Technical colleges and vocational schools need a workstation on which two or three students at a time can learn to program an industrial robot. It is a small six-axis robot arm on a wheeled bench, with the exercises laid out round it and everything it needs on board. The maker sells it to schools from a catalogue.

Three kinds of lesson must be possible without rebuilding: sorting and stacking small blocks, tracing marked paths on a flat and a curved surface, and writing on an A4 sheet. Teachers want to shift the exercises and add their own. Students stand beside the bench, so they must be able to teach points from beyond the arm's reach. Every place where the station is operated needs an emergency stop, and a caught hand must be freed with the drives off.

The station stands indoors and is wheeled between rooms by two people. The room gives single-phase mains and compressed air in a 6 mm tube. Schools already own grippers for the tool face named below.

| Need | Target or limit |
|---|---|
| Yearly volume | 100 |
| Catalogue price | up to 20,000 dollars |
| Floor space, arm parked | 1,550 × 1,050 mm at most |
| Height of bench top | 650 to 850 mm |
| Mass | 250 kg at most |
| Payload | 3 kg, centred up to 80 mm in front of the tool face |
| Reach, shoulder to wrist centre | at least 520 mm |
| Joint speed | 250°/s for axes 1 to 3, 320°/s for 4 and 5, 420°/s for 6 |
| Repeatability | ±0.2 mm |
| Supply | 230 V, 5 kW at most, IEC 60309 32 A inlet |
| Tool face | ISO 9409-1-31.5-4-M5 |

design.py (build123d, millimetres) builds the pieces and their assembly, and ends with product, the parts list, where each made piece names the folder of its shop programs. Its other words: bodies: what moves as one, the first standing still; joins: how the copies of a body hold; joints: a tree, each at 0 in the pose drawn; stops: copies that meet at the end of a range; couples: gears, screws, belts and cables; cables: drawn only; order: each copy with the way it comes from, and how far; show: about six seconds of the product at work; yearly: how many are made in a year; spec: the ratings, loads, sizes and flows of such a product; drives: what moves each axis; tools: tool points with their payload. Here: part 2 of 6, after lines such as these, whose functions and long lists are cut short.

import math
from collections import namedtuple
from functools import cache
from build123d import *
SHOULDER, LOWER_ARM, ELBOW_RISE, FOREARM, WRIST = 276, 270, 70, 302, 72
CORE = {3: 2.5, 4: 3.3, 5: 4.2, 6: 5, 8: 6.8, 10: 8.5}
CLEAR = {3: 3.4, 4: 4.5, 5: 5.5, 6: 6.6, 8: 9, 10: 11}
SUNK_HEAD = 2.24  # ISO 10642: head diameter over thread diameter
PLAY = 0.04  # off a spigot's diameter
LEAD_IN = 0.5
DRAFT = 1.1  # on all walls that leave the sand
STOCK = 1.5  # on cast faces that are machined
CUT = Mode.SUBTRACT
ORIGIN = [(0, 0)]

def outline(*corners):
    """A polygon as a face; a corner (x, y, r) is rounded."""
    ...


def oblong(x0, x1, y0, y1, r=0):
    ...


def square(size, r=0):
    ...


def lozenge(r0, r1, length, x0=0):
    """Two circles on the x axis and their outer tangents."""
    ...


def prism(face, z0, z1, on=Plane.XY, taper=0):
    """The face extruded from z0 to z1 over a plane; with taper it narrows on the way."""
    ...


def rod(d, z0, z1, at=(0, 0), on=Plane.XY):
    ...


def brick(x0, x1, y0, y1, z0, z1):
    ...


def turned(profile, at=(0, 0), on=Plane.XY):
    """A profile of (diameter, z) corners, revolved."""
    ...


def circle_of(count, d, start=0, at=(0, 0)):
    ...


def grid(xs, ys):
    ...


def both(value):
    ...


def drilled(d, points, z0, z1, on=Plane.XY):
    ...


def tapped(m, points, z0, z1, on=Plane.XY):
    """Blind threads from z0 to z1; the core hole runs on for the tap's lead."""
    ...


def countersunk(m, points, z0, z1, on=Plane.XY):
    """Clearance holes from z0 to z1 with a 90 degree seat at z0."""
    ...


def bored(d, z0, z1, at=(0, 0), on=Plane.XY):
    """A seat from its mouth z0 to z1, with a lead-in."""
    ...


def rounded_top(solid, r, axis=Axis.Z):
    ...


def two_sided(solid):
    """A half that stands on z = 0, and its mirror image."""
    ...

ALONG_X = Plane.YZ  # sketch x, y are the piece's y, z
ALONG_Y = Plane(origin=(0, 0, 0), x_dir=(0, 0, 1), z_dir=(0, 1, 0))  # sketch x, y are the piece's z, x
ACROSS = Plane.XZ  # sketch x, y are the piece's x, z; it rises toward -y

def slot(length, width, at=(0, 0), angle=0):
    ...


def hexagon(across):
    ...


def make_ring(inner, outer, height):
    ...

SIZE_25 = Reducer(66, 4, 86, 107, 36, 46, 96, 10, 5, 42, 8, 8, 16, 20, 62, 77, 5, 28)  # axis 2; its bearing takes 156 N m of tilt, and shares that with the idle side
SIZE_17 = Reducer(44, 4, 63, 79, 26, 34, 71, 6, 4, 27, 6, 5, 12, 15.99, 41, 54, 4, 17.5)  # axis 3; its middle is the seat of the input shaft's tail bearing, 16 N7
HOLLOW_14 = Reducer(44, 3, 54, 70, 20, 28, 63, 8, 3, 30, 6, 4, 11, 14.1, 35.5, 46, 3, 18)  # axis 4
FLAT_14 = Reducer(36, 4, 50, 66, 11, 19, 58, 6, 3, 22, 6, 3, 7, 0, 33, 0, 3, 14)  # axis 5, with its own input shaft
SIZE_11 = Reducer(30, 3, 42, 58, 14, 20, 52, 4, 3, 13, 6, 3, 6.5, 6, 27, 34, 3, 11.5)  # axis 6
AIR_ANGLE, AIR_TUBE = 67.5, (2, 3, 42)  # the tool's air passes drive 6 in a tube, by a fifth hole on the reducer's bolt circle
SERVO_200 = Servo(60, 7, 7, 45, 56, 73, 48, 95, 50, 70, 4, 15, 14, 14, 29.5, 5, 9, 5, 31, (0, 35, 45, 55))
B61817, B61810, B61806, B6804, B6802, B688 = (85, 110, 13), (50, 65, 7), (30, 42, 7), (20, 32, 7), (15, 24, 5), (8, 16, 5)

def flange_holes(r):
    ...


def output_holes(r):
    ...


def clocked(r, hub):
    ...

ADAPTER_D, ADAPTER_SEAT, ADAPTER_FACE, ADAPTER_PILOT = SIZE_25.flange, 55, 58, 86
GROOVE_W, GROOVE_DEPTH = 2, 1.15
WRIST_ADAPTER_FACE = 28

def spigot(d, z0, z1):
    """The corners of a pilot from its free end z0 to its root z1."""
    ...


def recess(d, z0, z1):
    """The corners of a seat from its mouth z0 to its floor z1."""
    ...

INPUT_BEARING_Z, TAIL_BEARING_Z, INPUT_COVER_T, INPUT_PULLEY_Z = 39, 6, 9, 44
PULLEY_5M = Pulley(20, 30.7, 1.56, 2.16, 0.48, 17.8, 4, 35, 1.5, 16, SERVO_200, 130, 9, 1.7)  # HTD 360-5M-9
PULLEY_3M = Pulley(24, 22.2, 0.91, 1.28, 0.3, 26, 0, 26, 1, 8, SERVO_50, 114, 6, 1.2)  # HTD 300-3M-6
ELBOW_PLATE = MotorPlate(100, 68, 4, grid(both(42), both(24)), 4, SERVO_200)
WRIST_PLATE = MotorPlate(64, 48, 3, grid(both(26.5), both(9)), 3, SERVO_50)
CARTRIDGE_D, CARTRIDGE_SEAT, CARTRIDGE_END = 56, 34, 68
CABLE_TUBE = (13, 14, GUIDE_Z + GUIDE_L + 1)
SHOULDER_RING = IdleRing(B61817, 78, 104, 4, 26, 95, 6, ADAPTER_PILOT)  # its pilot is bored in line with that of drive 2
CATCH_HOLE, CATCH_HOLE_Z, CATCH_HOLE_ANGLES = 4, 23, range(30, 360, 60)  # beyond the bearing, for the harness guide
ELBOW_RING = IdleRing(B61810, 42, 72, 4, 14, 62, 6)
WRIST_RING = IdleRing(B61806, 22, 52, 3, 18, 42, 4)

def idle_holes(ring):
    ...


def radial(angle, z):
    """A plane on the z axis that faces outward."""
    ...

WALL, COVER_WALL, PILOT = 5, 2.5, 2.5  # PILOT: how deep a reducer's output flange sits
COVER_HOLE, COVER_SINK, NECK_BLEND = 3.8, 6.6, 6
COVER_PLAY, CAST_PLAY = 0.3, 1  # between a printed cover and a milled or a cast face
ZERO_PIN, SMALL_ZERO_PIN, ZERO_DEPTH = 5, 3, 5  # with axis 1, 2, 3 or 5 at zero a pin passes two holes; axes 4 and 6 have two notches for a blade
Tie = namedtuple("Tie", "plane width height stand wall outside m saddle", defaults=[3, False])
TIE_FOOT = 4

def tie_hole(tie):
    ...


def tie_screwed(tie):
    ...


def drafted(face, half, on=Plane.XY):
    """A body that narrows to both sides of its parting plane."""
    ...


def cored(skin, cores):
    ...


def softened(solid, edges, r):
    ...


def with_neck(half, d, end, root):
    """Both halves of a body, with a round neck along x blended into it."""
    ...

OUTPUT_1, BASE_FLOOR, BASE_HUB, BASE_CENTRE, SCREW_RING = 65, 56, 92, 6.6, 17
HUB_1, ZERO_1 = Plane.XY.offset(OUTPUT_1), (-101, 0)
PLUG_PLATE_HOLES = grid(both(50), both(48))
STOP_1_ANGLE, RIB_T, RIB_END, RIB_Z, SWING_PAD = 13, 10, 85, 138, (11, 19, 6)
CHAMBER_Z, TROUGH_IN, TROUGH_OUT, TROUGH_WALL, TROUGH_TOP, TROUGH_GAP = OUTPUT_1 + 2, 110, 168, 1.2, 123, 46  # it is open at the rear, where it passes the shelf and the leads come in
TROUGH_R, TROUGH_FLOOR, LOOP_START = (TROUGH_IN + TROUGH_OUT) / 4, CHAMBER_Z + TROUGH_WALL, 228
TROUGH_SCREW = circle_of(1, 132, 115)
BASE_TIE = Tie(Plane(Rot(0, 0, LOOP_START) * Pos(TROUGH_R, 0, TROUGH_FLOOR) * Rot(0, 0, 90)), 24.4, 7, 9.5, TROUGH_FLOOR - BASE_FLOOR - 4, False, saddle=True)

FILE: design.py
def make_harness_trough():
    inner, outer, low = TROUGH_IN + 2 * TROUGH_WALL, TROUGH_OUT - 2 * TROUGH_WALL, TROUGH_TOP - 6
    with BuildPart() as p:
        add(turned([(TROUGH_IN, CHAMBER_Z), (TROUGH_OUT, CHAMBER_Z, 1), (TROUGH_OUT, TROUGH_TOP), (outer, TROUGH_TOP, 1), (outer, TROUGH_FLOOR, 0.5), (inner, TROUGH_FLOOR, 0.5), (inner, low, 1), (TROUGH_IN, low)]))
        add(brick(-TROUGH_OUT, 0, -TROUGH_GAP, TROUGH_GAP, CHAMBER_Z, TROUGH_TOP).cut(rod(inner + 8, CHAMBER_Z, TROUGH_TOP)), mode=CUT)
        drilled(CLEAR[3], TROUGH_SCREW, CHAMBER_Z, TROUGH_FLOOR)
        drilled(CLEAR[3], tie_hole(BASE_TIE), 0, -TROUGH_WALL, BASE_TIE.plane)
    return p.part


def make_swing_pad():
    return make_block(*SWING_PAD)


PLUG_PLATE, PLUG_PLATE_T, PLUG_EARTH, PLUG_L = (110, 108), 4, (4, -40), 24
EARTH_WASHER = (4.3, 8, 1)
SOCKETS = {"Power socket": ((-24, -24), 36, 1.5), "Feedback socket": ((12, -22), 20, 1.5), "Air inlet": ((35, -22), 10, 1)}
BOARD, BOARD_T, BOARD_AT, STANDOFF = (84, 42), 1.6, (0, 22), 10
BOARD_HOLES = grid(both(38), both(17))
STANDOFF_HOLES = [(BOARD_AT[0] + x, BOARD_AT[1] + y) for x, y in BOARD_HOLES]


def make_connector_plate():
    with BuildPart() as p:
        add(prism(oblong(-PLUG_PLATE[0] / 2, PLUG_PLATE[0] / 2, -PLUG_PLATE[1] / 2, PLUG_PLATE[1] / 2, 4), 0, PLUG_PLATE_T))
        drilled(CLEAR[4], PLUG_PLATE_HOLES, 0, PLUG_PLATE_T)
        drilled(3, STANDOFF_HOLES, 0, PLUG_PLATE_T)
        drilled(4, [PLUG_EARTH], 0, PLUG_PLATE_T)
        for at, d, _ in SOCKETS.values():
            drilled(d, [at], 0, PLUG_PLATE_T)
    return p.part


def make_socket(d, bore):
    """A panel socket with its plug on."""
    with BuildPart() as p:
        add([rod(d, -PLUG_PLATE_T - 5, 0), prism(hexagon(d + 2), 0, 4), rounded_top(rod(d + 1, 4, PLUG_L), 2)])
        if bore:
            drilled(bore, ORIGIN, -PLUG_PLATE_T - 5, PLUG_L)
    return p.part


def make_standoff():
    with BuildPart() as p:
        add([prism(hexagon(5.5), 0, STANDOFF), rod(3, -3.5, 0)])
        drilled(3, ORIGIN, STANDOFF - 7, STANDOFF)
    return p.part


def make_feedback_board():
    with BuildPart() as p:
        add(prism(oblong(-BOARD[0] / 2, BOARD[0] / 2, -BOARD[1] / 2, BOARD[1] / 2), 0, BOARD_T))
        drilled(3.2, BOARD_HOLES, 0, BOARD_T)
    return p.part


def make_block(length, width, height, r=2):
    """A bought unit of which only the outside matters."""
    with BuildPart() as p:
        add(prism(oblong(-length / 2, length / 2, -width / 2, width / 2, r), 0, height))
    return p.part


def make_harness_tie(tie):
    half, (hole,) = tie.width / 2, tie_hole(tie)
    loop = lambda grow: oblong(-half - grow, half + grow, tie.stand - tie.height / 2 - grow, tie.stand + tie.height / 2 + grow, 1 + grow)
    with BuildPart() as p:
        add([prism(oblong(-5, hole[0] + 4.5, -5, 5, 1) if tie.saddle else oblong(-5, 5, -half, hole[1] + 4.5, 1), 0, TIE_FOOT), brick(-2.4, 2.4, -min(half, 5), min(half, 5), 0, tie.stand), prism(loop(1), -2.4, 2.4, ALONG_X)])
        add(prism(loop(0), -6, 6, ALONG_X), mode=CUT)
        drilled(tie.m if tie.outside else CLEAR[tie.m], [hole], 0, TIE_FOOT)
    return p.part


# ---- swing: x forward, z up as on the base
DISC_D, DISC_Z, DISC_RIM, CONE_D, CONE_TOP = 224, 160, 170, 80, 195
NECK, BARREL_D, BARREL_HALF, SWING_TUBE = (54, 45), 118, 48.5, 112
SEAT_1, OUTPUT_2 = OUTPUT_1 + ADAPTER_SEAT, 78
SEAT_2, ON_AXIS_2 = OUTPUT_2 - ADAPTER_SEAT, (0, SHOULDER)
ZERO_2, RIM_HOLE, RIM_HOLE_DEPTH, RIM_HOLE_Z, RIM_HOLE_ANGLES = 62, 3, 4, 164, (86, 100)
SWING_TIE = Tie(Plane((WALL - NECK[0], -3, 200), x_dir=(0, 0, 1), z_dir=(1, 0, 0)), 25, 7, 8.8, WALL, True)
LOOP_END, LOOP_TIE_Z = 198, 139  # where the loop of axis 1 is fast to the swing, between two screws of the reducer
LOOP_TIE = Tie(Plane(Rot(0, 0, LOOP_END) * Pos(SWING_TUBE / 2, 0, LOOP_TIE_Z) * Rot(0, 90, 0)), 24.4, 7, 9.5, 7.5, False, saddle=True)


def about_axis_2(points):
    return [(x, SHOULDER + z) for x, z in points]


def stop_rib():
    return prism(oblong(SWING_TUBE / 2 - 10, RIB_END, -RIB_T / 2, RIB_T / 2, 2), RIB_Z, DISC_RIM + 20)


def rim_planes():
    return [Plane(Rot(0, 0, angle) * Pos(DISC_D / 2, 0, RIM_HOLE_Z) * Rot(0, 90, 0)) for angle in RIM_HOLE_ANGLES]


@cache
def swing_skin():
    x, y = NECK
    lean = x * math.tan(math.radians(DRAFT))
    dish = turned([(0, DISC_Z), (DISC_D, DISC_Z), (DISC_D, DISC_RIM, 5), (CONE_D, CONE_TOP), (0, CONE_TOP)])
    neck = prism(outline((0, y, 200), (-x, y - lean, 12), (-x, lean - y, 12), (0, -y, 200), (x, lean - y, 12), (x, y - lean, 12)), DISC_RIM, SHOULDER)
    body = dish.fuse(neck).clean()
    body = softened(body, (e for e in body.edges() if DISC_RIM + 8 < e.bounding_box().min.Z and e.bounding_box().max.Z < CONE_TOP + 1), 5)
    barrel = rod(BARREL_D, -BARREL_HALF - STOCK, BARREL_HALF + STOCK, ON_AXIS_2, ACROSS)
    return body.fuse(barrel, rod(SWING_TUBE, SEAT_1 - STOCK, DISC_Z), stop_rib().split(Plane.XY.offset(DISC_Z), Keep.BOTTOM)).clean()


@cache
def swing_cores():
    under = turned([(SWING_TUBE, DISC_Z - 1), (DISC_D - 12, DISC_Z - 1), (DISC_D - 12, DISC_RIM - 3, 3), (SWING_TUBE, CONE_TOP - 11, 4)]).cut(stop_rib(), rod(14, 0, CONE_TOP, ZERO_1))
    bore = ADAPTER_PILOT - 4
    well = turned([(0, SEAT_1 - STOCK - 1), (bore, SEAT_1 - STOCK - 1), (bore, SEAT_1 + 17), (100, SEAT_1 + 26), (100, CONE_TOP - 24), (76, CONE_TOP - 10), (0, CONE_TOP - 10)])
    window = prism(outline((-20, 22), (-70, 22, 10), (-70, -45, 26), (-20, -45)), 146, CONE_TOP - 16)
    throat = oblong(WALL - NECK[0], NECK[0] - WALL, WALL + 1 - NECK[1], NECK[1] - WALL - 1, 8)
    neck = prism(throat, CONE_TOP - 14, 211).fuse(prism(throat & Face(Wire.make_circle(49.5)), CONE_TOP - 25, CONE_TOP - 14), prism(oblong(WALL - NECK[0], -20, WALL + 1 - NECK[1], 22, 9), CONE_TOP - 20, CONE_TOP - 14))
    rise = prism(oblong(WALL - NECK[0], NECK[0] - WALL, 11 - SEAT_2, 37, 8), 205, SHOULDER).fuse(prism(oblong(WALL - NECK[0], NECK[0] - WALL, 9 - NECK[1], 10, 8), 205, 219.5))
    drum = rod(BARREL_D - 12, -37, SEAT_2 - 11, ON_AXIS_2, ACROSS)
    mouths = [rod(bore, 0, SEAT_2 + 2, ON_AXIS_2, ACROSS), rod(ADAPTER_D - 3, SEAT_2 + STOCK, BARREL_HALF + 3, ON_AXIS_2, ACROSS), rod(bore, 0, -BARREL_HALF - 3, ON_AXIS_2, ACROSS)]
    return (under.fuse(window, well, neck, rise, drum, *mouths).clean(),)


def make_swing():
    r, ring = SIZE_25, SHOULDER_RING
    with BuildPart() as p:
        cored(swing_skin(), swing_cores())
        drilled(SWING_TUBE + 2, ORIGIN, SEAT_1 - 3, SEAT_1)
        bored(ADAPTER_PILOT, SEAT_1, SEAT_1 + 4)
        tapped(r.m, flange_holes(r), SEAT_1, SEAT_1 + 13)
        drilled(ZERO_PIN, [ZERO_1], DISC_Z, CONE_TOP)
        drilled(ZERO_PIN, [(0, SHOULDER - ZERO_2)], BARREL_HALF, NECK[1] - ZERO_DEPTH, ACROSS)
        for plane in rim_planes():
            drilled(RIM_HOLE, ORIGIN, 0, -RIM_HOLE_DEPTH, plane)
        tie_screwed(SWING_TIE)
        tapped(LOOP_TIE.m, tie_hole(LOOP_TIE), 0, -LOOP_TIE.wall, LOOP_TIE.plane)
        for side in both(1):
            drilled(BARREL_D + 2, [ON_AXIS_2], side * BARREL_HALF, side * (BARREL_HALF + 3), ACROSS)
        drilled(ADAPTER_D + 1, [ON_AXIS_2], SEAT_2, BARREL_HALF, ACROSS)
        bored(ADAPTER_PILOT, SEAT_2, SEAT_2 - 12, ON_AXIS_2, ACROSS)
        drilled(r.m, about_axis_2(flange_holes(r)), SEAT_2, SEAT_2 - 11, ACROSS)
        drilled(ring.flange + 1, [ON_AXIS_2], -BARREL_HALF, ring.t - BARREL_HALF, ACROSS)
        bored(ring.pilot, ring.t - BARREL_HALF, -36, ON_AXIS_2, ACROSS)
        drilled(3, about_axis_2(idle_holes(ring)), ring.t - BARREL_HALF, -37, ACROSS)
    return p.part


# ---- lower arm, support and covers: x from the shoulder to the elbow, z outward from the arm's middle plane
SHOULDER_R, ELBOW_R, SIDE_IN, SIDE_OUT, WEB = 68, 46, 51, 87, 56
COVER_TOP, COVER_TOP_ELBOW, COVER_EDGE, COVER_FLOOR = 109, 102, 13, 92
ON_AXIS_3, SEAT_3, HUB_2 = (LOWER_ARM, 0), WEB + 3, Plane((0, 0, OUTPUT_2), x_dir=(1, 0, 0), z_dir=(0, 0, -1))
OUTPUT_3, ZERO_3 = SEAT_3 - SIZE_17.z1, (-35, 20.5)  # the zero hole from axis 3, along the arm and forward
MOTOR_3, MOTOR_3_Z = LOWER_ARM - PULLEY_5M.centres, OUTPUT_3 + INPUT_PULLEY_Z - SERVO_200.collar_l
ARM_COVER_SCREWS = [(x, side * y) for x, y in ((0, 60.5), (120, 49), (252, 42)) for side in both(1)]
BRIDGE = ((63.5, 0, 24), (80.8, -46, 12), (100, -55, 40), (218, -46, 7), (182, 49, 7), (100, 55, 40), (80.8, 46, 12))  # y is rearward
BRIDGE_ROOM = ((71, 0, 20), (86, -41, 8), (102, -48, 30), (208.5, -40, 3), (178, 42, 5), (102, 48, 30), (86, 41, 8))
BRIDGE_SCREWS, BRIDGE_PINS = [(92, -37), (92, 37), (202, -35), (174, 37)], [(140, -43), (128, 44)]
COVER_SKEW = 45  # the cover lies across the printer's bed
SUPPORT_WINDOW, SUPPORT_WINDOW_D, GREASE_HOLE = (92, 0), 26, 14
ARM_TIE = Tie(Plane((130, 0, WEB), x_dir=(-1, 0, 0), z_dir=(0, 0, 1)), 14, 7, 26, WEB - SIDE_IN, False)


def side_plate(z0):
    return prism(lozenge(SHOULDER_R, ELBOW_R, LOWER_ARM), z0, SIDE_OUT + STOCK, taper=DRAFT)


def side_room(z0, start):
    room = prism(lozenge(SHOULDER_R - WALL - 0.5, ELBOW_R - WALL - 0.3, LOWER_ARM), z0, SIDE_OUT + 3).cut(*[rod(11, 0, 100, at) for at in ARM_COVER_SCREWS])
    return room.cut(brick(-100, start, -100, 100, 0, 100))


def moved(points, by):
    return [(x + by[0], y + by[1]) for x, y in points]


@cache
def lower_arm_skin():
    return side_plate(SIDE_IN).fuse(prism(outline(*BRIDGE), SIDE_IN, -SIDE_IN - STOCK, taper=DRAFT)).clean()


@cache
def lower_arm_cores():
    pads = [rod(124, 0, 100), prism(oblong(MOTOR_3 - 51, MOTOR_3 + 51, -36, 36, 6), 0, MOTOR_3_Z + STOCK), rod(SIZE_17.flange + 8, 0, SEAT_3 + STOCK, ON_AXIS_3)]
    belt_room = side_room(WEB, 40).cut(*pads)
    window = prism(oblong(MOTOR_3 - 37.5, MOTOR_3 + 33, -32.5, 32.5, 5), 40, 70)
    bridge = prism(outline(*BRIDGE_ROOM), -SIDE_IN - 3, SIDE_IN - 1).cut(*[rod(15, -60, -30, at) for at in BRIDGE_SCREWS + BRIDGE_PINS])
    drum = turned([(0, SIDE_IN - 1), (114, SIDE_IN - 1), (114, SIDE_OUT - 6, 5), (88, SIDE_OUT - 6), (80, OUTPUT_2 - 4), (0, OUTPUT_2 - 4)])
    return belt_room.fuse(window, bridge, rod(SIZE_17.body - 4, SIDE_IN - 1, 70, ON_AXIS_3)).clean(), drum


def elbow_motor_pad():
    return oblong(MOTOR_3 - 52, MOTOR_3 + 52, -37, 37, 7)


def make_lower_arm():
    with BuildPart() as p:
        cored(lower_arm_skin(), lower_arm_cores())
        add([brick(-80, 330, -80, 80, side * z, side * 100) for side, z in ((1, SIDE_OUT), (-1, SIDE_IN))], mode=CUT)
        drilled(SIZE_25.body, ORIGIN, OUTPUT_2 - 6, OUTPUT_2 - PILOT)
        bored(SIZE_25.out, OUTPUT_2 - PILOT, OUTPUT_2)
        clocked(SIZE_25, HUB_2)
        drilled(ZERO_PIN, [(-ZERO_2, 0)], SIDE_IN, SIDE_OUT)
        drilled(CLEAR[SIZE_25.out_m], output_holes(SIZE_25), OUTPUT_2, SIDE_OUT)
        drilled(GREASE_HOLE, ORIGIN, OUTPUT_2, SIDE_OUT)
        drilled(SIZE_17.flange + 1, [ON_AXIS_3], SEAT_3, SEAT_3 + 3)
        bored(SIZE_17.body, SEAT_3, SIDE_IN - 1, ON_AXIS_3)
        drilled(SIZE_17.m, moved(flange_holes(SIZE_17), ON_AXIS_3), SIDE_IN, SEAT_3)
        add(prism(elbow_motor_pad(), MOTOR_3_Z, SIDE_OUT), mode=CUT)
        drilled(ELBOW_PLATE.m, moved(ELBOW_PLATE.slots, (MOTOR_3, 0)), MOTOR_3_Z, SIDE_IN - 1)
        tapped(3, ARM_COVER_SCREWS, SIDE_OUT, SIDE_OUT - 8)
        tapped(5, BRIDGE_SCREWS, -SIDE_IN, 12 - SIDE_IN)
        drilled(5, BRIDGE_PINS, -SIDE_IN, 12 - SIDE_IN)
    return p.part


def flipped(points):
    return [(x, -y) for x, y in points]


SUPPORT_BOSS, SUPPORT_PIN_DEPTH = 59, 6  # the pins are shut in between blind holes


def support_slot():
    return slot(8, 5 + PLAY, flipped(BRIDGE_PINS)[1], 90)


@cache
def support_skin():
    return side_plate(SIDE_IN - STOCK)


@cache
def support_cores():
    bosses = [rod(128, 0, SIDE_IN + B61817[2] + 3), *[rod(d, 0, SIDE_IN + B61810[2] + 3, at) for d, at in zip((77, 10), moved([(0, 0), ZERO_3], ON_AXIS_3))], *[rod(17, 0, SUPPORT_BOSS + STOCK, at) for at in flipped(BRIDGE_SCREWS + BRIDGE_PINS)]]
    openings = [rod(d, SIDE_IN - 3, 70, at) for d, at in ((104, (0, 0)), (59, ON_AXIS_3), (SUPPORT_WINDOW_D, SUPPORT_WINDOW))]
    return (side_room(WEB, -99).cut(*bosses).fuse(*openings).clean(),)


def make_arm_support():
    with BuildPart() as p:
        cored(support_skin(), support_cores())
        add([brick(-80, 330, -80, 80, SIDE_OUT, 100), brick(-80, 330, -80, 80, 0, SIDE_IN)], mode=CUT)
        bored(B61817[1], SIDE_IN, SIDE_IN + B61817[2])
        drilled(SMALL_ZERO_PIN, moved([ZERO_3], ON_AXIS_3), SIDE_IN, SIDE_OUT)
        tie_screwed(ARM_TIE)
        bored(B61810[1] + PLAY, SIDE_IN, SIDE_IN + B61810[2], ON_AXIS_3)
        drilled(12, flipped(BRIDGE_SCREWS), SUPPORT_BOSS, SUPPORT_BOSS + 3)
        drilled(CLEAR[5], flipped(BRIDGE_SCREWS), SIDE_IN, SUPPORT_BOSS)
        drilled(5, flipped(BRIDGE_PINS)[:1], SIDE_IN, SIDE_IN + SUPPORT_PIN_DEPTH)
        add(prism(support_slot(), SIDE_IN, SIDE_IN + SUPPORT_PIN_DEPTH), mode=CUT)
        tapped(3, ARM_COVER_SCREWS, SIDE_OUT, SIDE_OUT - 8)
    return p.part


# The guide is a shroud over the tail and plugs of motor 2, and stands still with the swing. The harness rises inside it, is tied to its wall, crosses
# its roof on the joint's axis and bends round one of two horns, so that its length to the arm's tie stays the same; x is up, z as on the support
SHROUD_D, SHROUD_WALL, SHROUD_FOOT, SHROUD_ROOF, SHROUD_BRIM = SHOULDER_RING.bore - 0.4, 2, 62, 91.5, 90
SHROUD_SEAT, SHROUD_CATCH_Z = (BARREL_HALF - SHOULDER_RING.t + z for z in (SHOULDER_RING.length, CATCH_HOLE_Z))
SHROUD_LEGS, SHROUD_LEG_W, SHROUD_LEG_ROOT, SHROUD_PIP, SHROUD_WINDOW = (0, 120, 240), 12, 86, 0.8, 28  # the window lies over the plugs
THROAT_X, THROAT_W, HORN_R, HORN_ANGLE, HORN_WALL, HORN_TOP = -20, 11, 25, 120, 2, 104
RISER_R, RISER_W, RISER_TIE_Z, TIE_W = 32.8, 20, 76, 4.8


def sector(inner, outer, start, sweep, at=(0, 0)):
    arc = lambda r: [Vector(at) + Vector(r, 0).rotate(Axis.Z, start + sweep * share) for share in (0, 0.5, 1)]
    a, b = arc(outer), arc(inner)[::-1]
    return Face(Wire([Edge.make_three_point_arc(*a), Edge.make_line(a[-1], b[0]), Edge.make_three_point_arc(*b), Edge.make_line(b[-1], a[0])]))


def riser_tie_band(grow):
    half = math.degrees((RISER_W / 2 + grow) / RISER_R)
    return sector(RISER_R - 3.4 - grow, SHROUD_D / 2 + grow, 180 - half, 2 * half)


def make_shoulder_guide():
    inner, top, r = SHROUD_D - 2 * SHROUD_WALL, SHROUD_ROOF + SHROUD_WALL, SHROUD_D / 2
    horn = prism(sector(HORN_R - HORN_WALL, HORN_R, -90, HORN_ANGLE, (THROAT_X, THROAT_W / 2 + HORN_R)), top, HORN_TOP)
    with BuildPart() as p:
        add(turned([(inner, SHROUD_FOOT), (SHROUD_D - 1, SHROUD_FOOT), (SHROUD_D, SHROUD_FOOT + 1), (SHROUD_D, SHROUD_SEAT), (SHROUD_D + 5, SHROUD_SEAT), (SHROUD_D + 5, SHROUD_SEAT + 2), (SHROUD_D, SHROUD_SEAT + 2), (SHROUD_D, SHROUD_ROOF),
                    (SHROUD_BRIM, SHROUD_ROOF), (SHROUD_BRIM, top, 1), (0, top), (0, SHROUD_ROOF), (inner, SHROUD_ROOF)]))
        add([horn, horn.mirror(Plane.XZ)])
        add([brick(-SHROUD_WINDOW / 2, SHROUD_WINDOW / 2, -r - 5, 0, SHROUD_FOOT, SHROUD_ROOF), prism(oblong(0.5 - inner / 2, THROAT_X - 2, -RISER_W / 2 + 1, RISER_W / 2 - 1, 2), SHROUD_ROOF, top)], mode=CUT)
        add(prism(riser_tie_band(1.5) - riser_tie_band(0), RISER_TIE_Z - 0.3, RISER_TIE_Z + TIE_W + 0.3), mode=CUT)
        for angle in SHROUD_LEGS:
            add([brick(0, r + 5, side * SHROUD_LEG_W / 2, side * (SHROUD_LEG_W / 2 + 1.5), SHROUD_FOOT, SHROUD_LEG_ROOT).rotate(Axis.Z, angle) for side in both(1)], mode=CUT)
            add(turned([(0, r - 1), (CATCH_HOLE - 0.2, r - 1), (CATCH_HOLE - 0.2, r + 0.5), (CATCH_HOLE - 1.2, r + SHROUD_PIP), (0, r + SHROUD_PIP)], on=radial(angle, SHROUD_CATCH_Z)))
    return p.part


def make_shoulder_tie():
    with BuildPart() as p:
        add(prism(riser_tie_band(1) - riser_tie_band(0), RISER_TIE_Z, RISER_TIE_Z + TIE_W))
    return p.part


def arm_cover_body(inset):
    lean = (SIDE_OUT - SIDE_IN) * math.tan(math.radians(DRAFT)) + inset
    roof = Plane((0, 0, COVER_TOP - inset), z_dir=(COVER_TOP - COVER_TOP_ELBOW, 0, LOWER_ARM))
    return rounded_top(prism(lozenge(SHOULDER_R - lean, ELBOW_R - lean, LOWER_ARM), SIDE_OUT, COVER_TOP + 5, taper=2).split(roof, Keep.BOTTOM), COVER_EDGE - inset)


def screwed_cover(body, holes, seat, floor, turn=0):
    """A shell with a boss and a counterbore at each screw."""
    spin = lambda shape: shape.rotate(Axis.Z, turn)
    with BuildPart() as p:
        add(spin(body(0)))
        add(spin(body(COVER_WALL).cut(*[rod(10, seat - 1, seat + 40, at) for at in holes])), mode=CUT)
        add([spin(turned([(0, seat), (COVER_HOLE, seat), (COVER_HOLE, floor), (COVER_SINK, floor), (COVER_SINK, seat + 40), (0, seat + 40)], at)) for at in holes], mode=CUT)
    return p.part


def make_arm_cover():
    return screwed_cover(arm_cover_body, ARM_COVER_SCREWS, SIDE_OUT, COVER_FLOOR, COVER_SKEW)


# The stops, of 90 Shore A, are met flat within two degrees past the ends of the ranges: axis 3 forward and backward, and axis 2 both ways
STOP_PAD, ELBOW_PAD, SHOULDER_PAD = (46, 80, 18), (22, 64, 3), (32, 70, 6)


def make_stop_pad():
    return make_block(*STOP_PAD)


def make_elbow_pad():
    return make_block(*ELBOW_PAD)


def make_shoulder_pad():
    return make_block(*SHOULDER_PAD)


# ---- elbow housing and cover: x along the forearm, y up, z toward the reducer of axis 3
ELBOW_BARREL, ELBOW_HALF, ELBOW_FRONT, ELBOW_UNDER = 45, 46, 97, 28
SEAM = ((-51, 39), (ELBOW_FRONT, 112))
OUTPUT_4, COLLAR_D, ON_AXIS_4 = 138, 82, (ELBOW_RISE, 0)
SEAT_4, ELBOW_FLOOR = OUTPUT_4 - CARTRIDGE_SEAT, OUTPUT_3 - 7
SEAM_PLANE = Plane((*SEAM[0], 0), x_dir=(SEAM[1][0] - SEAM[0][0], SEAM[1][1] - SEAM[0][1], 0), z_dir=(SEAM[0][1] - SEAM[1][1], SEAM[1][0] - SEAM[0][0], 0))
SKIRT, SKIRT_T, HOOD_TOP, HOOD_HALF = 12, 3, 123, 45
LAND, LAND_W = ELBOW_HALF - 0.5, SKIRT + 0.5  # milled for the cover's skirt
HOOD_HOLES, ELBOW_EARTH = grid([53], both(23)), (82, 41)
ELBOW_COVER_SCREWS = [tuple(SEAM_PLANE.from_local_coords((x, 0, -6)))[:2] for x in (12, 146)]
ELBOW_LUG, ELBOW_LUG_HALF = ((-45, 21), (-62.6, 25, 3), (-62.6, 45, 3), (-55.5, 45, 3), (-52, 38, 1.5), (-45, 38)), 32  # it meets the elbow pad
HUB_3, NOTCH_4_DEPTH = Plane.XY.offset(OUTPUT_3), 2
ELBOW_TIE = Tie(Plane((-40.38, 16, 0), x_dir=(-25, 126, 0), z_dir=(126, 25, 0)), 14, 7, 12, 5.9, True)


def notch_4(y=0):
    return slot(10, 3, (y, COLLAR_D / 2 - 0.3), 90)


def on_seam(x0, x1, width, z0, z1):
    return SEAM_PLANE * brick(x0, x1, z0, z1, -width, 0)


def elbow_outline(inset, top):
    return outline((inset - 44, 4), (ELBOW_UNDER + 8 - inset, inset), (ELBOW_UNDER + 12 - inset, ELBOW_UNDER + inset, 10 + inset), (ELBOW_FRONT - inset, ELBOW_UNDER + inset, 8), (ELBOW_FRONT - inset, top), (inset - 44 - (top - 4) / 5, top))


@cache
def elbow_skin():
    half = prism(elbow_outline(0, 125), 0, ELBOW_HALF, taper=DRAFT)
    half = softened(half, (e for e in half.faces().sort_by(Axis.Z)[-1].edges() if e.center().X > ELBOW_UNDER + 8 and e.center().Y < 120), 6)
    barrel = turned([(0, 0), (2 * ELBOW_BARREL, 0), (2 * ELBOW_BARREL - 2, BARREL_HALF + STOCK), (0, BARREL_HALF + STOCK)])
    collar = turned([(0, ELBOW_FRONT - 8), (COLLAR_D - 8, ELBOW_FRONT - 8), (COLLAR_D, ELBOW_FRONT - 1), (COLLAR_D, SEAT_4 + STOCK), (0, SEAT_4 + STOCK)], ON_AXIS_4, ALONG_X)
    lands = on_seam(4, 153, LAND_W - 1, -LAND - STOCK, LAND + STOCK)
    return two_sided(half.fuse(barrel).clean()).split(SEAM_PLANE, Keep.BOTTOM).fuse(collar, lands, drafted(outline(*ELBOW_LUG), ELBOW_LUG_HALF)).clean()


@cache
def elbow_cores():
    inner = ELBOW_HALF - WALL
    room = prism(outline((-38, 4), (30, 6), (36, ELBOW_UNDER + 6, 12), (ELBOW_FRONT - 6, ELBOW_UNDER + 6, 5), (ELBOW_FRONT - 6, 130), (-63, 130)), -inner, inner).fuse(rod(2 * ELBOW_BARREL - 12, -inner, inner))
    room = room.split(SEAM_PLANE.offset(1), Keep.BOTTOM).cut(rod(78, ELBOW_FLOOR - STOCK, 60), rod(80, -60, -37))
    return (room.fuse(rod(46, -BARREL_HALF - 3, 0), rod(CARTRIDGE_D - 4, ELBOW_FRONT - 10, SEAT_4 + 3, ON_AXIS_4, ALONG_X)).clean(), rod(SIZE_17.body + 1, OUTPUT_3 + PILOT + STOCK, BARREL_HALF + 3))


def about_axis_4(points):
    return [(ELBOW_RISE + x, y) for x, y in points]


def make_elbow_housing():
    r, ring = SIZE_17, ELBOW_RING
    with BuildPart() as p:
        cored(elbow_skin(), elbow_cores())
        for side in both(1):
            drilled(2 * ELBOW_BARREL + 2, ORIGIN, side * BARREL_HALF, side * (BARREL_HALF + 3))
            add(on_seam(-10, 180, LAND_W, side * LAND, side * BARREL_HALF), mode=CUT)
        drilled(r.body + 4, ORIGIN, OUTPUT_3 + PILOT, BARREL_HALF)
        bored(r.out, OUTPUT_3 + PILOT, OUTPUT_3)
        clocked(r, HUB_3)
        drilled(40, ORIGIN, ELBOW_FLOOR - 2, ELBOW_FLOOR)
        drilled(CLEAR[r.out_m], output_holes(r), ELBOW_FLOOR, OUTPUT_3)
        bored(ring.flange, -BARREL_HALF, ring.t - BARREL_HALF)
        drilled(3, idle_holes(ring), ring.t - BARREL_HALF, -37)
        drilled(COLLAR_D + 2, [ON_AXIS_4], SEAT_4, SEAT_4 + 3, ALONG_X)
        bored(CARTRIDGE_D, SEAT_4, ELBOW_FRONT - 7, ON_AXIS_4, ALONG_X)
        tapped(3, about_axis_4(flange_holes(HOLLOW_14)), SEAT_4, SEAT_4 - 7.5, ALONG_X)
        for side in both(1):
            drilled(3, ELBOW_COVER_SCREWS, side * ELBOW_HALF, side * (ELBOW_HALF - WALL))
        drilled(4, [ELBOW_EARTH], -ELBOW_HALF, WALL - ELBOW_HALF)
        drilled(SMALL_ZERO_PIN, [ZERO_3[::-1]], -BARREL_HALF, ZERO_DEPTH - BARREL_HALF)
        add(prism(notch_4(ELBOW_RISE), SEAT_4, SEAT_4 - NOTCH_4_DEPTH, ALONG_X), mode=CUT)
        tie_screwed(ELBOW_TIE)
    return p.part


def hood(inset):
    side = outline((inset - 49, 30), (ELBOW_FRONT - inset, 30), (ELBOW_FRONT - inset, HOOD_TOP - inset, 9 - inset), (inset - 66, HOOD_TOP - inset, 38 - inset))
    half = prism(side, 0, HOOD_HALF - inset)
    return two_sided(softened(half, (e for e in half.faces().sort_by(Axis.Z)[-1].edges() if e.center().Y > 31), 7 - inset))

def make_elbow_cover():
    lip = lambda rear, half, top: prism(outline((-44 - rear, 4), (ELBOW_FRONT - 7, 4), (ELBOW_FRONT - 7, 125), (-68.2 - rear, 125)), -half, half).split(SEAM_PLANE.offset(top), Keep.BOTTOM)
    with BuildPart() as p:
        add(hood(0).split(SEAM_PLANE, Keep.TOP))
        band = lip(CAST_PLAY + COVER_WALL, ELBOW_HALF + SKIRT_T, SKIRT_T).split(SEAM_PLANE.offset(-SKIRT), Keep.TOP)
        add(softened(band, (e for e in band.edges() if e.center().X < -40 and abs(e.center().Z) > ELBOW_HALF and e.length < 30), 2.5).cut(brick(-80, -40, 0, 60, -ELBOW_LUG_HALF - CAST_PLAY, ELBOW_LUG_HALF + CAST_PLAY)))
        add([lip(CAST_PLAY, LAND + COVER_PLAY, 0.02), hood(COVER_WALL).split(Plane.YZ.offset(ELBOW_FRONT - 12), Keep.BOTTOM)], mode=CUT)
        for side in both(1):
            countersunk(3, ELBOW_COVER_SCREWS, side * (ELBOW_HALF + SKIRT_T), side * LAND)
        drilled(4, HOOD_HOLES, -HOOD_TOP, 4 - HOOD_TOP, ACROSS)
    return p.part


# ---- forearm and covers: x from the elbow along axis 4, z toward the belt
FORK_R, FORK_REAR, FORK_GAP, FORK_ROOT, FORK_OUT = 42, 137, 36.5, 221, 52
NECK_START, NECK_BORE, FOREARM_WALL = 105.5, 73, 146
FOREARM_COVER_TOP, FOREARM_COVER_FLOOR, FORK_SEAT = 69, 57, 43
ON_AXIS_5, OUTPUT_5, MOTOR_5 = (FOREARM, 0), FORK_SEAT - FLAT_14.z1, FOREARM - PULLEY_3M.centres
FOREARM_COVER_SCREWS = grid((152, 251), both(30))
ACCESS_D, HARNESS_HOLE, AIR_OUTLET, OUTLET_SEAT = 40, CABLE_TUBE[0], (0, 186), FORK_R - 1.6  # the harness hole's rim is the cable tube's shoulder
OUTLET_D, OUTLET_L, AIR_HOSE, HOSE_BORE, HOSE_GRIP = 12, 12, 4, 2.5, 9  # M12 x 1; a push-in port grips 9 of its hose
TEE_D, TEE_HALF, TEE_Z = 9, 12, -OUTLET_L - 5
HUB_4, ZERO_5, FORK_FILLET = Plane((OUTPUT_4, 0, 0), x_dir=(0, 1, 0), z_dir=(-1, 0, 0)), (0, 32), 8
FOREARM_TIE = Tie(Plane((FOREARM_WALL, 2.5, -24), x_dir=(0, 0, -1), z_dir=(1, 0, 0)), 12.4, 3.4, 14, FOREARM_WALL - OUTPUT_4 + PILOT, True)
WRIST_TIE = Tie(Plane((231, 17, -FORK_GAP - WALL), x_dir=(1, 0, 0), z_dir=(0, 0, -1)), 11, 4.4, 15, WALL, False)


def fork_outline(inset):
    r, c = FORK_R - inset, 15 - inset
    x0 = FORK_REAR + inset
    k = c * (1 - math.sqrt(0.5))
    return Face(Wire([Edge.make_line((x0 + c, -r), (FOREARM, -r)), Edge.make_three_point_arc((FOREARM, -r), (FOREARM + r, 0), (FOREARM, r)), Edge.make_line((FOREARM, r), (x0 + c, r)),
                      Edge.make_three_point_arc((x0 + c, r), (x0 + k, r - k), (x0, r - c)), Edge.make_line((x0, r - c), (x0, c - r)), Edge.make_three_point_arc((x0, c - r), (x0 + k, k - r), (x0 + c, -r))]))


@cache
def forearm_skin():
    return with_neck(prism(fork_outline(0), 0, FORK_OUT + STOCK, taper=DRAFT), COLLAR_D, NECK_START - STOCK, FORK_REAR + 20)


@cache
def forearm_cores():
    bosses = [prism(slot(20, 11, (x, y + math.copysign(4.5, y)), 90), -60, 60) for x, y in FOREARM_COVER_SCREWS]
    inside = prism(fork_outline(WALL + 0.5), -FORK_OUT - 3, FORK_OUT + 3).cut(*bosses, brick(0, FOREARM_WALL, -50, 50, -60, 60))
    webs = [brick(FORK_ROOT - WALL, 400, -50, 50, -FORK_GAP - WALL, FORK_GAP + WALL), brick(0, FORK_ROOT, -50, 50, FORK_GAP, FORK_GAP + WALL),
            prism(oblong(MOTOR_5 - 33, MOTOR_5 + 33, -25, 25, 4), FORK_GAP, FORK_SEAT + STOCK), rod(FLAT_14.flange + 10, 0, FORK_SEAT + STOCK, ON_AXIS_5), rod(WRIST_RING.flange + 8, 0, -FORK_SEAT - STOCK, ON_AXIS_5)]
    gap = prism(oblong(FORK_ROOT, FOREARM + FORK_R + FORK_FILLET + 1, -FORK_GAP, FORK_GAP, FORK_FILLET), -FORK_R - 1, FORK_R + 1, ACROSS)
    ways = [prism(oblong(MOTOR_5 - 22.5, MOTOR_5 + 22.5, -22.5, 22.5, 3), 30, 50), rod(FLAT_14.body - 4, 0, 50, ON_AXIS_5), rod(B61806[0] - 4, 0, -50, ON_AXIS_5), rod(ACCESS_D, FORK_ROOT - 10, FORK_ROOT + 1, on=ALONG_X)]
    return inside.cut(*webs).fuse(gap, *ways).clean(), rod(NECK_BORE, NECK_START - 3, OUTPUT_4 - PILOT - STOCK, on=ALONG_X)


def wrist_motor_pad():
    return oblong(MOTOR_5 - 34, MOTOR_5 + 34, -26, 26, 4.5)


def make_forearm():
    r, ring = HOLLOW_14, WRIST_RING
    with BuildPart() as p:
        cored(forearm_skin(), forearm_cores())
        add([brick(120, 360, -50, 50, side * FORK_OUT, side * 60) for side in both(1)], mode=CUT)
        drilled(COLLAR_D + 2, ORIGIN, NECK_START - 3, NECK_START, ALONG_X)
        drilled(NECK_BORE - 5, ORIGIN, OUTPUT_4 - 5, OUTPUT_4 - PILOT, ALONG_X)
        bored(r.out, OUTPUT_4 - PILOT, OUTPUT_4, on=ALONG_X)
        clocked(r, HUB_4)
        add(prism(notch_4(), NECK_START, NECK_START + NOTCH_4_DEPTH, ALONG_X), mode=CUT)
        drilled(CLEAR[r.out_m], output_holes(r), OUTPUT_4, FOREARM_WALL, ALONG_X)
        drilled(HARNESS_HOLE, ORIGIN, OUTPUT_4, FOREARM_WALL, ALONG_X)
        drilled(FLAT_14.flange + 2, [ON_AXIS_5], FORK_SEAT, FORK_SEAT + 3)
        bored(FLAT_14.body, FORK_SEAT, FORK_GAP - 1, ON_AXIS_5)
        drilled(FLAT_14.m, moved(flange_holes(FLAT_14), ON_AXIS_5), FORK_GAP, FORK_SEAT)
        add(prism(wrist_motor_pad(), FORK_SEAT, FORK_OUT), mode=CUT)
        drilled(WRIST_PLATE.m, moved(WRIST_PLATE.slots, (MOTOR_5, 0)), FORK_GAP, FORK_SEAT)
        drilled(ring.flange + 2, [ON_AXIS_5], -FORK_SEAT - 3, -FORK_SEAT)
        bored(B61806[0], -FORK_SEAT, 1 - FORK_GAP, ON_AXIS_5)
        drilled(3, moved(idle_holes(ring), ON_AXIS_5), -FORK_SEAT, -FORK_GAP)
        for side in both(1):
            tapped(3, FOREARM_COVER_SCREWS, side * FORK_OUT, side * (FORK_OUT - 8))
        drilled(20, [AIR_OUTLET], OUTLET_SEAT, FORK_R + 2, ALONG_Y)
        drilled(OUTLET_D, [AIR_OUTLET], FORK_R - 7, FORK_R, ALONG_Y)
        drilled(SMALL_ZERO_PIN, moved([ZERO_5], ON_AXIS_5), -FORK_OUT, -FORK_GAP)
        tie_screwed(FOREARM_TIE)
        tie_screwed(WRIST_TIE)
    return p.part


def forearm_cover_body(inset):
    lean = FORK_OUT * math.tan(math.radians(DRAFT)) + inset
    return rounded_top(prism(fork_outline(lean), FORK_OUT, FOREARM_COVER_TOP - inset, taper=2), 10 - inset)


def make_forearm_cover():
    return screwed_cover(forearm_cover_body, FOREARM_COVER_SCREWS, FORK_OUT, FOREARM_COVER_FLOOR)


def make_blanking_plug(d, wall):
    with BuildPart() as p:
        add(turned([(0, 1.5), (d + 4, 1.5), (d + 4, 0), (d + 0.1, 0), (d + 0.1, 1 - wall), (d - 1, -wall), (d - 4, -wall), (d - 4, 0), (0, 0)]))
    return p.part


def make_air_outlet():
    """It has a push-in port at each end; the outer one, for other tools, is shut by a poppet until a hose is pushed in."""
    with BuildPart() as p:
        add([rod(OUTLET_D, -OUTLET_L, 0), rod(19, 0, 2), prism(hexagon(14), 2, 6), rod(9, 6, 8)])
        drilled(AIR_HOSE, ORIGIN, 8 - HOSE_GRIP, 8)
        drilled(AIR_HOSE, ORIGIN, -OUTLET_L, HOSE_GRIP - OUTLET_L)
    return p.part


def make_air_tee():
    """The line to the tool runs straight through it; its stem is pushed into the outlet from inside the forearm"""
    with BuildPart() as p:
        add([rod(TEE_D, -TEE_HALF, TEE_HALF, (0, TEE_Z), ALONG_X), rod(TEE_D - 2, TEE_Z, -OUTLET_L), rod(AIR_HOSE + 0.02, TEE_Z, HOSE_GRIP - OUTLET_L)])
        drilled(HOSE_BORE, [(0, TEE_Z)], -TEE_HALF, TEE_HALF, ALONG_X)
        drilled(HOSE_BORE - 0.5, ORIGIN, TEE_Z, 0)
        for side in both(1):
            drilled(AIR_HOSE, [(0, TEE_Z)], side * TEE_HALF, side * (TEE_HALF - HOSE_GRIP), ALONG_X)
    return p.part


# ---- wrist body, cover, nose cap and flange: x along axis 6, z toward the reducer of axis 5
WRIST_R, WRIST_HALF, WRIST_REAR, WRIST_TAIL, WRIST_END = 41, 35, -42, -52, -71
NOSE_D, NOSE_END, OUTPUT_6 = 66, 52, 60
SEAT_6 = OUTPUT_6 - WRIST_ADAPTER_FACE
WRIST_SPIGOT, WRIST_COVER_SCREWS = (33, 31), [(-47, 22)]
WRIST_BEARING_Z, WRIST_FLOOR = 28, OUTPUT_5 - 5
HUB_5 = Plane.XY.offset(OUTPUT_5)
HAND_TIE = Tie(Plane((-47, 0, -25.5), x_dir=(-1, 0, 0), z_dir=(0, 0, 1)), 6.4, 3.2, 3.2, WRIST_SPIGOT[1] - 25.5, True)


def tail_outline(grow=0):
    y, z = WRIST_SPIGOT
    return oblong(-y - grow, y + grow, -z - grow, z + grow, 6 + grow)


@cache
def wrist_skin():
    half = rounded_top(prism(lozenge(WRIST_R - 5, WRIST_R, 60, -60), 0, WRIST_HALF, taper=DRAFT), 5)
    tail = prism(tail_outline(STOCK), WRIST_TAIL, WRIST_REAR, ALONG_X)
    return with_neck(half.split(Plane.YZ.offset(WRIST_REAR), Keep.TOP), NOSE_D, NOSE_END + STOCK, 0).fuse(tail).clean()


@cache
def wrist_cores():
    room = prism(oblong(-28, 28, -25.5, 25.5, 6), WRIST_TAIL - 1, -30, ALONG_X).fuse(prism(oblong(-32, 32, -25.5, 25.5, 8), -36, 16, ALONG_X))
    air_way = rod(7, 0, SEAT_6 + 3, circle_of(1, SIZE_11.circle - 1.4, AIR_ANGLE - 90)[0], ALONG_X)
    return (room.fuse(prism(square(43, 6), 0, SEAT_6 + 3, ALONG_X), air_way, rod(SIZE_11.flange - 3, SEAT_6 + STOCK, NOSE_END + 3, on=ALONG_X), rod(B61806[1] - 5, 0, -WRIST_HALF - 1)).clean(),)


def make_wrist_body():
    r = FLAT_14
    with BuildPart() as p:
        cored(wrist_skin(), wrist_cores())
        add(prism(tail_outline(3) - tail_outline(), WRIST_TAIL, WRIST_REAR, ALONG_X), mode=CUT)
        bored(r.out, WRIST_HALF, OUTPUT_5)
        clocked(r, HUB_5)
        drilled(SMALL_ZERO_PIN, [ZERO_5], -WRIST_HALF, ZERO_DEPTH - WRIST_HALF)
        tie_screwed(HAND_TIE)
        drilled(30, ORIGIN, WRIST_FLOOR - 2, WRIST_FLOOR)
        drilled(CLEAR[r.out_m], output_holes(r), WRIST_FLOOR, OUTPUT_5)
        bored(B61806[1] + PLAY, -WRIST_HALF, -WRIST_BEARING_Z)
        drilled(NOSE_D + 2, ORIGIN, NOSE_END, NOSE_END + 3, ALONG_X)
        bored(SIZE_11.flange, NOSE_END, SEAT_6, on=ALONG_X)
        tapped(SIZE_11.m, flange_holes(SIZE_11), SEAT_6, SEAT_6 - 8.5, ALONG_X)
        for side in both(1):
            drilled(3, WRIST_COVER_SCREWS, side * WRIST_SPIGOT[1], side * 25)
    return p.part


def make_wrist_cover():
    z = WRIST_SPIGOT[1]
    shell = lambda grow, end, r: rounded_top(prism(tail_outline(grow), WRIST_REAR, end, ALONG_X, taper=2), r, -Axis.X)
    with BuildPart() as p:
        add(shell(3.5, WRIST_END, 8))
        add([shell(0, WRIST_END + 3, 4.5), prism(tail_outline(COVER_PLAY), WRIST_REAR, WRIST_TAIL - 0.5, ALONG_X), prism(tail_outline(COVER_PLAY + 1), WRIST_REAR, WRIST_REAR - 1.5, ALONG_X, taper=45)], mode=CUT)
        for side in both(1):
            drilled(SUNK_HEAD * 3, WRIST_COVER_SCREWS, side * (z + 3), side * (z + 5))
            countersunk(3, WRIST_COVER_SCREWS, side * (z + 3), side * z)
    return p.part


# the cap and the flange: z along axis 6 from the wrist centre
CAP_SINK, CAP_SEAT, CAP_END, CAP_NOSE, FLANGE_D, FLANGE_BACK = 6.2, 55, 69.5, 45.4, 40, OUTPUT_6 - 2
CAP_OUTSIDE = [*spigot(SIZE_11.flange, OUTPUT_6 - SIZE_11.z1, NOSE_END + 0.3), (NOSE_D, NOSE_END + 0.3), (NOSE_D, 59), (CAP_NOSE, 66), (CAP_NOSE, CAP_END)]
CAP_INSIDE = [*recess(SIZE_11.body + 0.2, CAP_OUTSIDE[0][1], FLANGE_BACK - 0.5), (FLANGE_D + 0.2, FLANGE_BACK - 0.5), (FLANGE_D + 0.2, CAP_END)]
# Cap and flange are the rotary union of the tool's air: a ring way between two O-rings, so that no hose winds up
UNION_RING, UNION_GROOVE_D, UNION_SEALS, UNION_Z, UNION_W = (FLANGE_D, 1.5), 42.6, (60, 67), 63.5, 2.6
UNION_GROOVES = [(z - w / 2, z + w / 2) for z, w in ((UNION_SEALS[0], GROOVE_W), (UNION_Z, UNION_W), (UNION_SEALS[1], GROOVE_W))]
AIR_D, AIR_PLUG, AIR_SLANT, AIR_SLANT_L, TUBE_SEAT, TUBE_SEAT_Z, AIR_RISE_Z = 2.1, (2, 4), 35, 15, AIR_TUBE[1] + 0.1, 52, 60.3
CAP_AIR, NOTCH_6_DEPTHS = circle_of(1, SIZE_11.circle, AIR_ANGLE), (0.6, 2)
CAP_WAY = Plane(Rot(0, 0, AIR_ANGLE) * Pos(UNION_GROOVE_D / 2 - 0.6, 0, UNION_Z + 0.2) * Rot(0, 90 + AIR_SLANT, 0))  # z runs outward from the ring way
TOOL_HOLES, TOOL_PIN, FLANGE_RECESS, FLANGE_FLOOR = circle_of(4, 31.5, 45), (0, -15.75), 20, WRIST - 7  # ISO 9409-1-31.5-4-M5
TOOL_AIR, HUB_6 = (0, -TOOL_PIN[1]), Plane((0, 0, OUTPUT_6), x_dir=(1, 0, 0), z_dir=(0, 0, -1))
FLANGE_OUTSIDE = [(FLANGE_D - 1, FLANGE_BACK), (FLANGE_D, FLANGE_BACK + LEAD_IN), (FLANGE_D, WRIST - LEAD_IN), (FLANGE_D - 1, WRIST)]
FLANGE_INSIDE = [*recess(SIZE_11.out, FLANGE_BACK, OUTPUT_6), (6, OUTPUT_6), (6, FLANGE_FLOOR), *recess(FLANGE_RECESS, WRIST, FLANGE_FLOOR)[::-1]]


def notch_6():
    return slot(8, 2, (-FLANGE_D / 2 - 2.8, 0))


def make_nose_cap():
    back = CAP_OUTSIDE[0][1]
    with BuildPart() as p:
        add(turned(CAP_OUTSIDE + CAP_INSIDE[::-1]))
        for groove in UNION_GROOVES:
            drilled(UNION_GROOVE_D, ORIGIN, *groove)
        drilled(CLEAR[3], flange_holes(SIZE_11), back, CAP_END)
        drilled(CAP_SINK, flange_holes(SIZE_11), CAP_SEAT, CAP_END)
        drilled(TUBE_SEAT, CAP_AIR, back, TUBE_SEAT_Z)
        drilled(AIR_D, CAP_AIR, back, AIR_RISE_Z)
        drilled(AIR_D, ORIGIN, 0, AIR_SLANT_L + 2, CAP_WAY)
        add(prism(notch_6(), CAP_END, CAP_END - NOTCH_6_DEPTHS[0]), mode=CUT)
    return p.part


def make_air_tube():
    return make_ring(*AIR_TUBE)


def make_tool_flange():
    with BuildPart() as p:
        add(turned(FLANGE_OUTSIDE + FLANGE_INSIDE[::-1]))
        drilled(CLEAR[3], output_holes(SIZE_11), OUTPUT_6, FLANGE_FLOOR)
        tapped(5, TOOL_HOLES, WRIST, WRIST - 7.5)
        drilled(5, [TOOL_PIN], WRIST, WRIST - 6)
        clocked(SIZE_11, HUB_6)
        drilled(AIR_D, [TOOL_AIR], WRIST, UNION_Z - 1.2)
        drilled(AIR_D, [(UNION_Z, 0)], FLANGE_D / 2, TOOL_AIR[1], ALONG_Y)
        add(prism(notch_6(), WRIST, WRIST - NOTCH_6_DEPTHS[1]), mode=CUT)
    return p.part


# ---- the tool: z from the flange face along axis 6, y forward
TOOL_W, TOOL_T, TOOL_REAR, TOOL_REACH, TOOL_LEG, TOOL_DROP = 33, 10, -20, 39, 16, 53
STEM_D, STEM_L, TOOL_TIP = 10, 34, 110
TOOL_SIDE = ((TOOL_REAR, 0), (TOOL_REACH - 2, 0), (TOOL_REACH + TOOL_LEG / 2, 10), (TOOL_REACH + TOOL_LEG / 2, TOOL_DROP), (TOOL_REACH - TOOL_LEG / 2, TOOL_DROP), (TOOL_REACH - TOOL_LEG / 2, TOOL_T, 7), (TOOL_REAR, TOOL_T))
TOOL_POINT, TOOL_PORT_Z = (12, 10), 34  # the leg's corners are cut off this high and this wide
TOOL_SPIGOT, TOOL_SPIGOT_L, TOOL_SINK, TOOL_SEAT = FLANGE_RECESS - 0.02, 3, 9, 4.8
TOOL_RING, TOOL_RING_SEAT, TOOL_RING_DEPTH = (3, 1), 5.1, 0.8
TOOL_WAY, TOOL_WAY_Z, TOOL_WAY_END, TOOL_WAY_MOUTH, TOOL_WAY_SPOT = 2.6, 7, 14.5, 42.5, 4  # the air ways
LEG_WAY, LEG_WAY_Y, LEG_WAY_END = 3.5, 37.4, 6.5


def make_tool_bracket():
    half, (high, wide) = TOOL_W / 2, TOOL_POINT
    with BuildPart() as p:
        add(prism(outline(*TOOL_SIDE), -half, half, ALONG_X))
        add([prism(outline((side * half, TOOL_DROP - high), (side * half, TOOL_DROP), (side * (half - wide), TOOL_DROP)), -60, 0, ACROSS) for side in both(1)], mode=CUT)
        add(rod(TOOL_SPIGOT, -TOOL_SPIGOT_L, 0))
        drilled(CLEAR[5], TOOL_HOLES, 0, TOOL_T)
        drilled(TOOL_SINK, TOOL_HOLES, TOOL_SEAT, TOOL_T)
        drilled(5, [TOOL_PIN], 0, 7)
        drilled(8, [(0, TOOL_REACH)], TOOL_DROP, TOOL_DROP - 10)
        add(turned([(0, TOOL_DROP), (CORE[8], TOOL_DROP), (CORE[8], TOOL_PORT_Z - 4), (0, TOOL_PORT_Z - 5.2)], (0, TOOL_REACH)), mode=CUT)
        drilled(5, [(TOOL_PORT_Z, 0)], TOOL_REACH, TOOL_REACH + TOOL_LEG, ALONG_Y)
        drilled(TOOL_RING_SEAT, [TOOL_AIR], 0, TOOL_RING_DEPTH)
        drilled(AIR_D, [TOOL_AIR], 0, TOOL_WAY_Z)
        for d, end in ((TOOL_WAY_SPOT, TOOL_WAY_MOUTH), (TOOL_WAY, TOOL_WAY_END)):
            drilled(d, [(TOOL_WAY_Z, 0)], TOOL_REACH + TOOL_LEG, end, ALONG_Y)
        drilled(LEG_WAY, [(0, LEG_WAY_Y)], TOOL_PORT_Z, LEG_WAY_END)
    return p.part


def make_suction_stem():
    with BuildPart() as p:
        add([rod(8, -8, 0), rod(STEM_D, 0, STEM_L), rod(5, STEM_L, STEM_L + 12), prism(hexagon(7), STEM_L + 9, STEM_L + 13), rod(4, STEM_L + 13, STEM_L + 17)])
        drilled(2, ORIGIN, -8, STEM_L + 17)
    return p.part


def make_suction_cup():
    top, lip = STEM_L + 13, TOOL_TIP - TOOL_DROP
    with BuildPart() as p:
        add(turned([(3.9, top), (8, top), (8, lip - 5), (15, lip - 0.6), (15, lip), (13.5, lip), (3.9, lip - 4)]))
    return p.part


def make_port_fitting():
    """It shuts the bracket's port for an outside hose."""
    with BuildPart() as p:
        add([rod(5, -4, 0), prism(hexagon(7), 0, 2.5)])
        add(prism(hexagon(2.5), 0.5, 2.5), mode=CUT)
    return p.part


PEN_HEX, PEN_BODY, PEN_L = 12, 40, TOOL_TIP - TOOL_DROP + 6.5


def make_pen():
    """It takes the suction stem's place for writing and tracing, and gives on its spring where the cup only hovers"""
    with BuildPart() as p:
        add([rod(8, -8, 0), prism(hexagon(PEN_HEX), 0, PEN_BODY), turned([(0, PEN_BODY), (5, PEN_BODY), (5, PEN_L - 8), (0.8, PEN_L), (0, PEN_L)])])
    return p.part


# ================================================================ the bench
WIDTH, DEPTH, FRAME_Z0, FRAME_Z1 = 1300, 870, 110, 730
TUBE, LIGHT_TUBE, TUBE_WALL, RIVET_WALL, BEAM_WALL, TUBE_CORNER = 35, 30, 1.5, 2, 3, 2.5
SPAN_X, SPAN_Y, SPAN_Z = WIDTH - 2 * TUBE, DEPTH - 2 * TUBE, FRAME_Z1 - FRAME_Z0 - 2 * TUBE
BAY = (SPAN_X - TUBE) / 2
BAY_X, POST_X, POST_Y, FACE_Y = (BAY + TUBE) / 2, (WIDTH - TUBE) / 2, (DEPTH - TUBE) / 2, -DEPTH / 2
SILL_Z, MID_Z, LINTEL_Z = FRAME_Z0 + TUBE, 495, FRAME_Z1 - TUBE
SHEET, GAP, WELD_GAP = 1.2, 2, 0.1
BEAM_X, RUNNER_Z, PLANK_HOLE, PLANK_ACCESS = 110, 600, 7, 12

PLANKS, PLANK_W, PLANK_T, CAP_THICK = 12, 75, 20, 3
DECK_Z, SLOT_PITCH, SLOT_LIP = FRAME_Z1 + PLANK_T, PLANK_W / 2, 2
PLANK_Y = [PLANK_W * (k - (PLANKS - 1) / 2) for k in range(PLANKS)]
CABLE_Y, CABLE_HOLE = (PLANK_Y[2], PLANK_Y[10]), 46
DECK_STOP_AT, DECK_STOP_HOLE, DECK_STOP_LUG = (585, PLANK_Y[1]), 34, 54  # the touch panel's own stop button stands behind the strip, on a lug of its yellow foot, past the reach of the arm's flange

DOOR_T, DOOR_PIVOT, PIVOT_IN, PIVOT_BACK, DOOR_SLIT = 16, 5.2, 7.5, 7, 1.5
DOOR_W, DOOR_H = (BAY - 2 * GAP - DOOR_SLIT) / 2, MID_Z - LIGHT_TUBE / 2 - SILL_Z - 2 * GAP
DOOR_Z, PIVOT_X = SILL_Z + GAP + DOOR_H / 2, BAY / 2 - GAP - PIVOT_IN
CATCH, CATCH_SCREWS = (56, 17, 14), both(20)
RIVET_NUT, RIVET_NUT_L, BOLT_IN, BOLT_KEEP = 6, 10, 34, 8
SLIDE_L, SLIDE_T, SLIDE_TRAVEL, SLIDE_Y = 450, 12.7, 330, 2 - SPAN_Y / 2
SLIDE_FIXED, SLIDE_MOVING = (35, 250, 410), (70, 380)


def tube(length, size=TUBE, wall=TUBE_WALL):
    return prism(square(size, TUBE_CORNER) - square(size - 2 * wall, max(TUBE_CORNER - wall, 0)), -length / 2, length / 2, ALONG_X)


def plain_tube(length):
    with BuildPart() as p:
        add(tube(length))
    return p.part


def make_post():
    return plain_tube(FRAME_Z1 - FRAME_Z0)


def make_mullion():
    return plain_tube(SPAN_Z)


def make_cross_rail():
    return plain_tube(SPAN_Y)


def make_back_rail():
    return plain_tube(SPAN_X)


def deck_bearer(length, holes, wall):
    """The plank screws go in through the wide holes underneath."""
    with BuildPart() as p:
        add(tube(length, wall=wall))
        drilled(PLANK_HOLE, holes, 0, TUBE)
        drilled(PLANK_ACCESS, holes, 0, -TUBE)
    return p.part


TOP_RAIL_HOLES, BEAM_HOLES = grid(both(BEAM_X * 5), [PLANK_Y[-1] - POST_Y]), grid(PLANK_Y[1:-1], [0])


def make_top_rail():
    return deck_bearer(SPAN_X, TOP_RAIL_HOLES, TUBE_WALL)


def make_deck_beam():
    return deck_bearer(SPAN_Y, BEAM_HOLES, BEAM_WALL)


SILL_PIVOTS = [(bay + x, PIVOT_BACK - TUBE / 2) for bay in both(BAY_X) for x in both(PIVOT_X)]
SILL_CATCHES = [(bay + x, DOOR_T + CATCH[1] / 2 - TUBE / 2) for bay in both(BAY_X) for x in CATCH_SCREWS]


def make_sill():
    with BuildPart() as p:
        add(tube(SPAN_X, wall=RIVET_WALL))
        drilled(RIVET_NUT, SILL_PIVOTS + SILL_CATCHES, 0, TUBE)
        drilled(BOLT_KEEP, [(bay - DOOR_SLIT / 2 - BOLT_IN, PIVOT_BACK - TUBE / 2) for bay in both(BAY_X)], 0, TUBE)
    return p.part


def make_mid_rail():
    with BuildPart() as p:
        add(tube(BAY, LIGHT_TUBE, RIVET_WALL))
        drilled(RIVET_NUT, grid(both(PIVOT_X), [PIVOT_BACK - LIGHT_TUBE / 2]), 0, -TUBE)
    return p.part


RUNNER_HOLES = grid([SLIDE_Y + x for x in SLIDE_FIXED], [0])
TRUNK_TIE = Tie(Plane((TUBE / 2, CABLE_Y[1] - 1, RUNNER_Z), x_dir=(0, 0, 1), z_dir=(1, 0, 0)), 27, 17, 12.5, RIVET_WALL, False, 4)
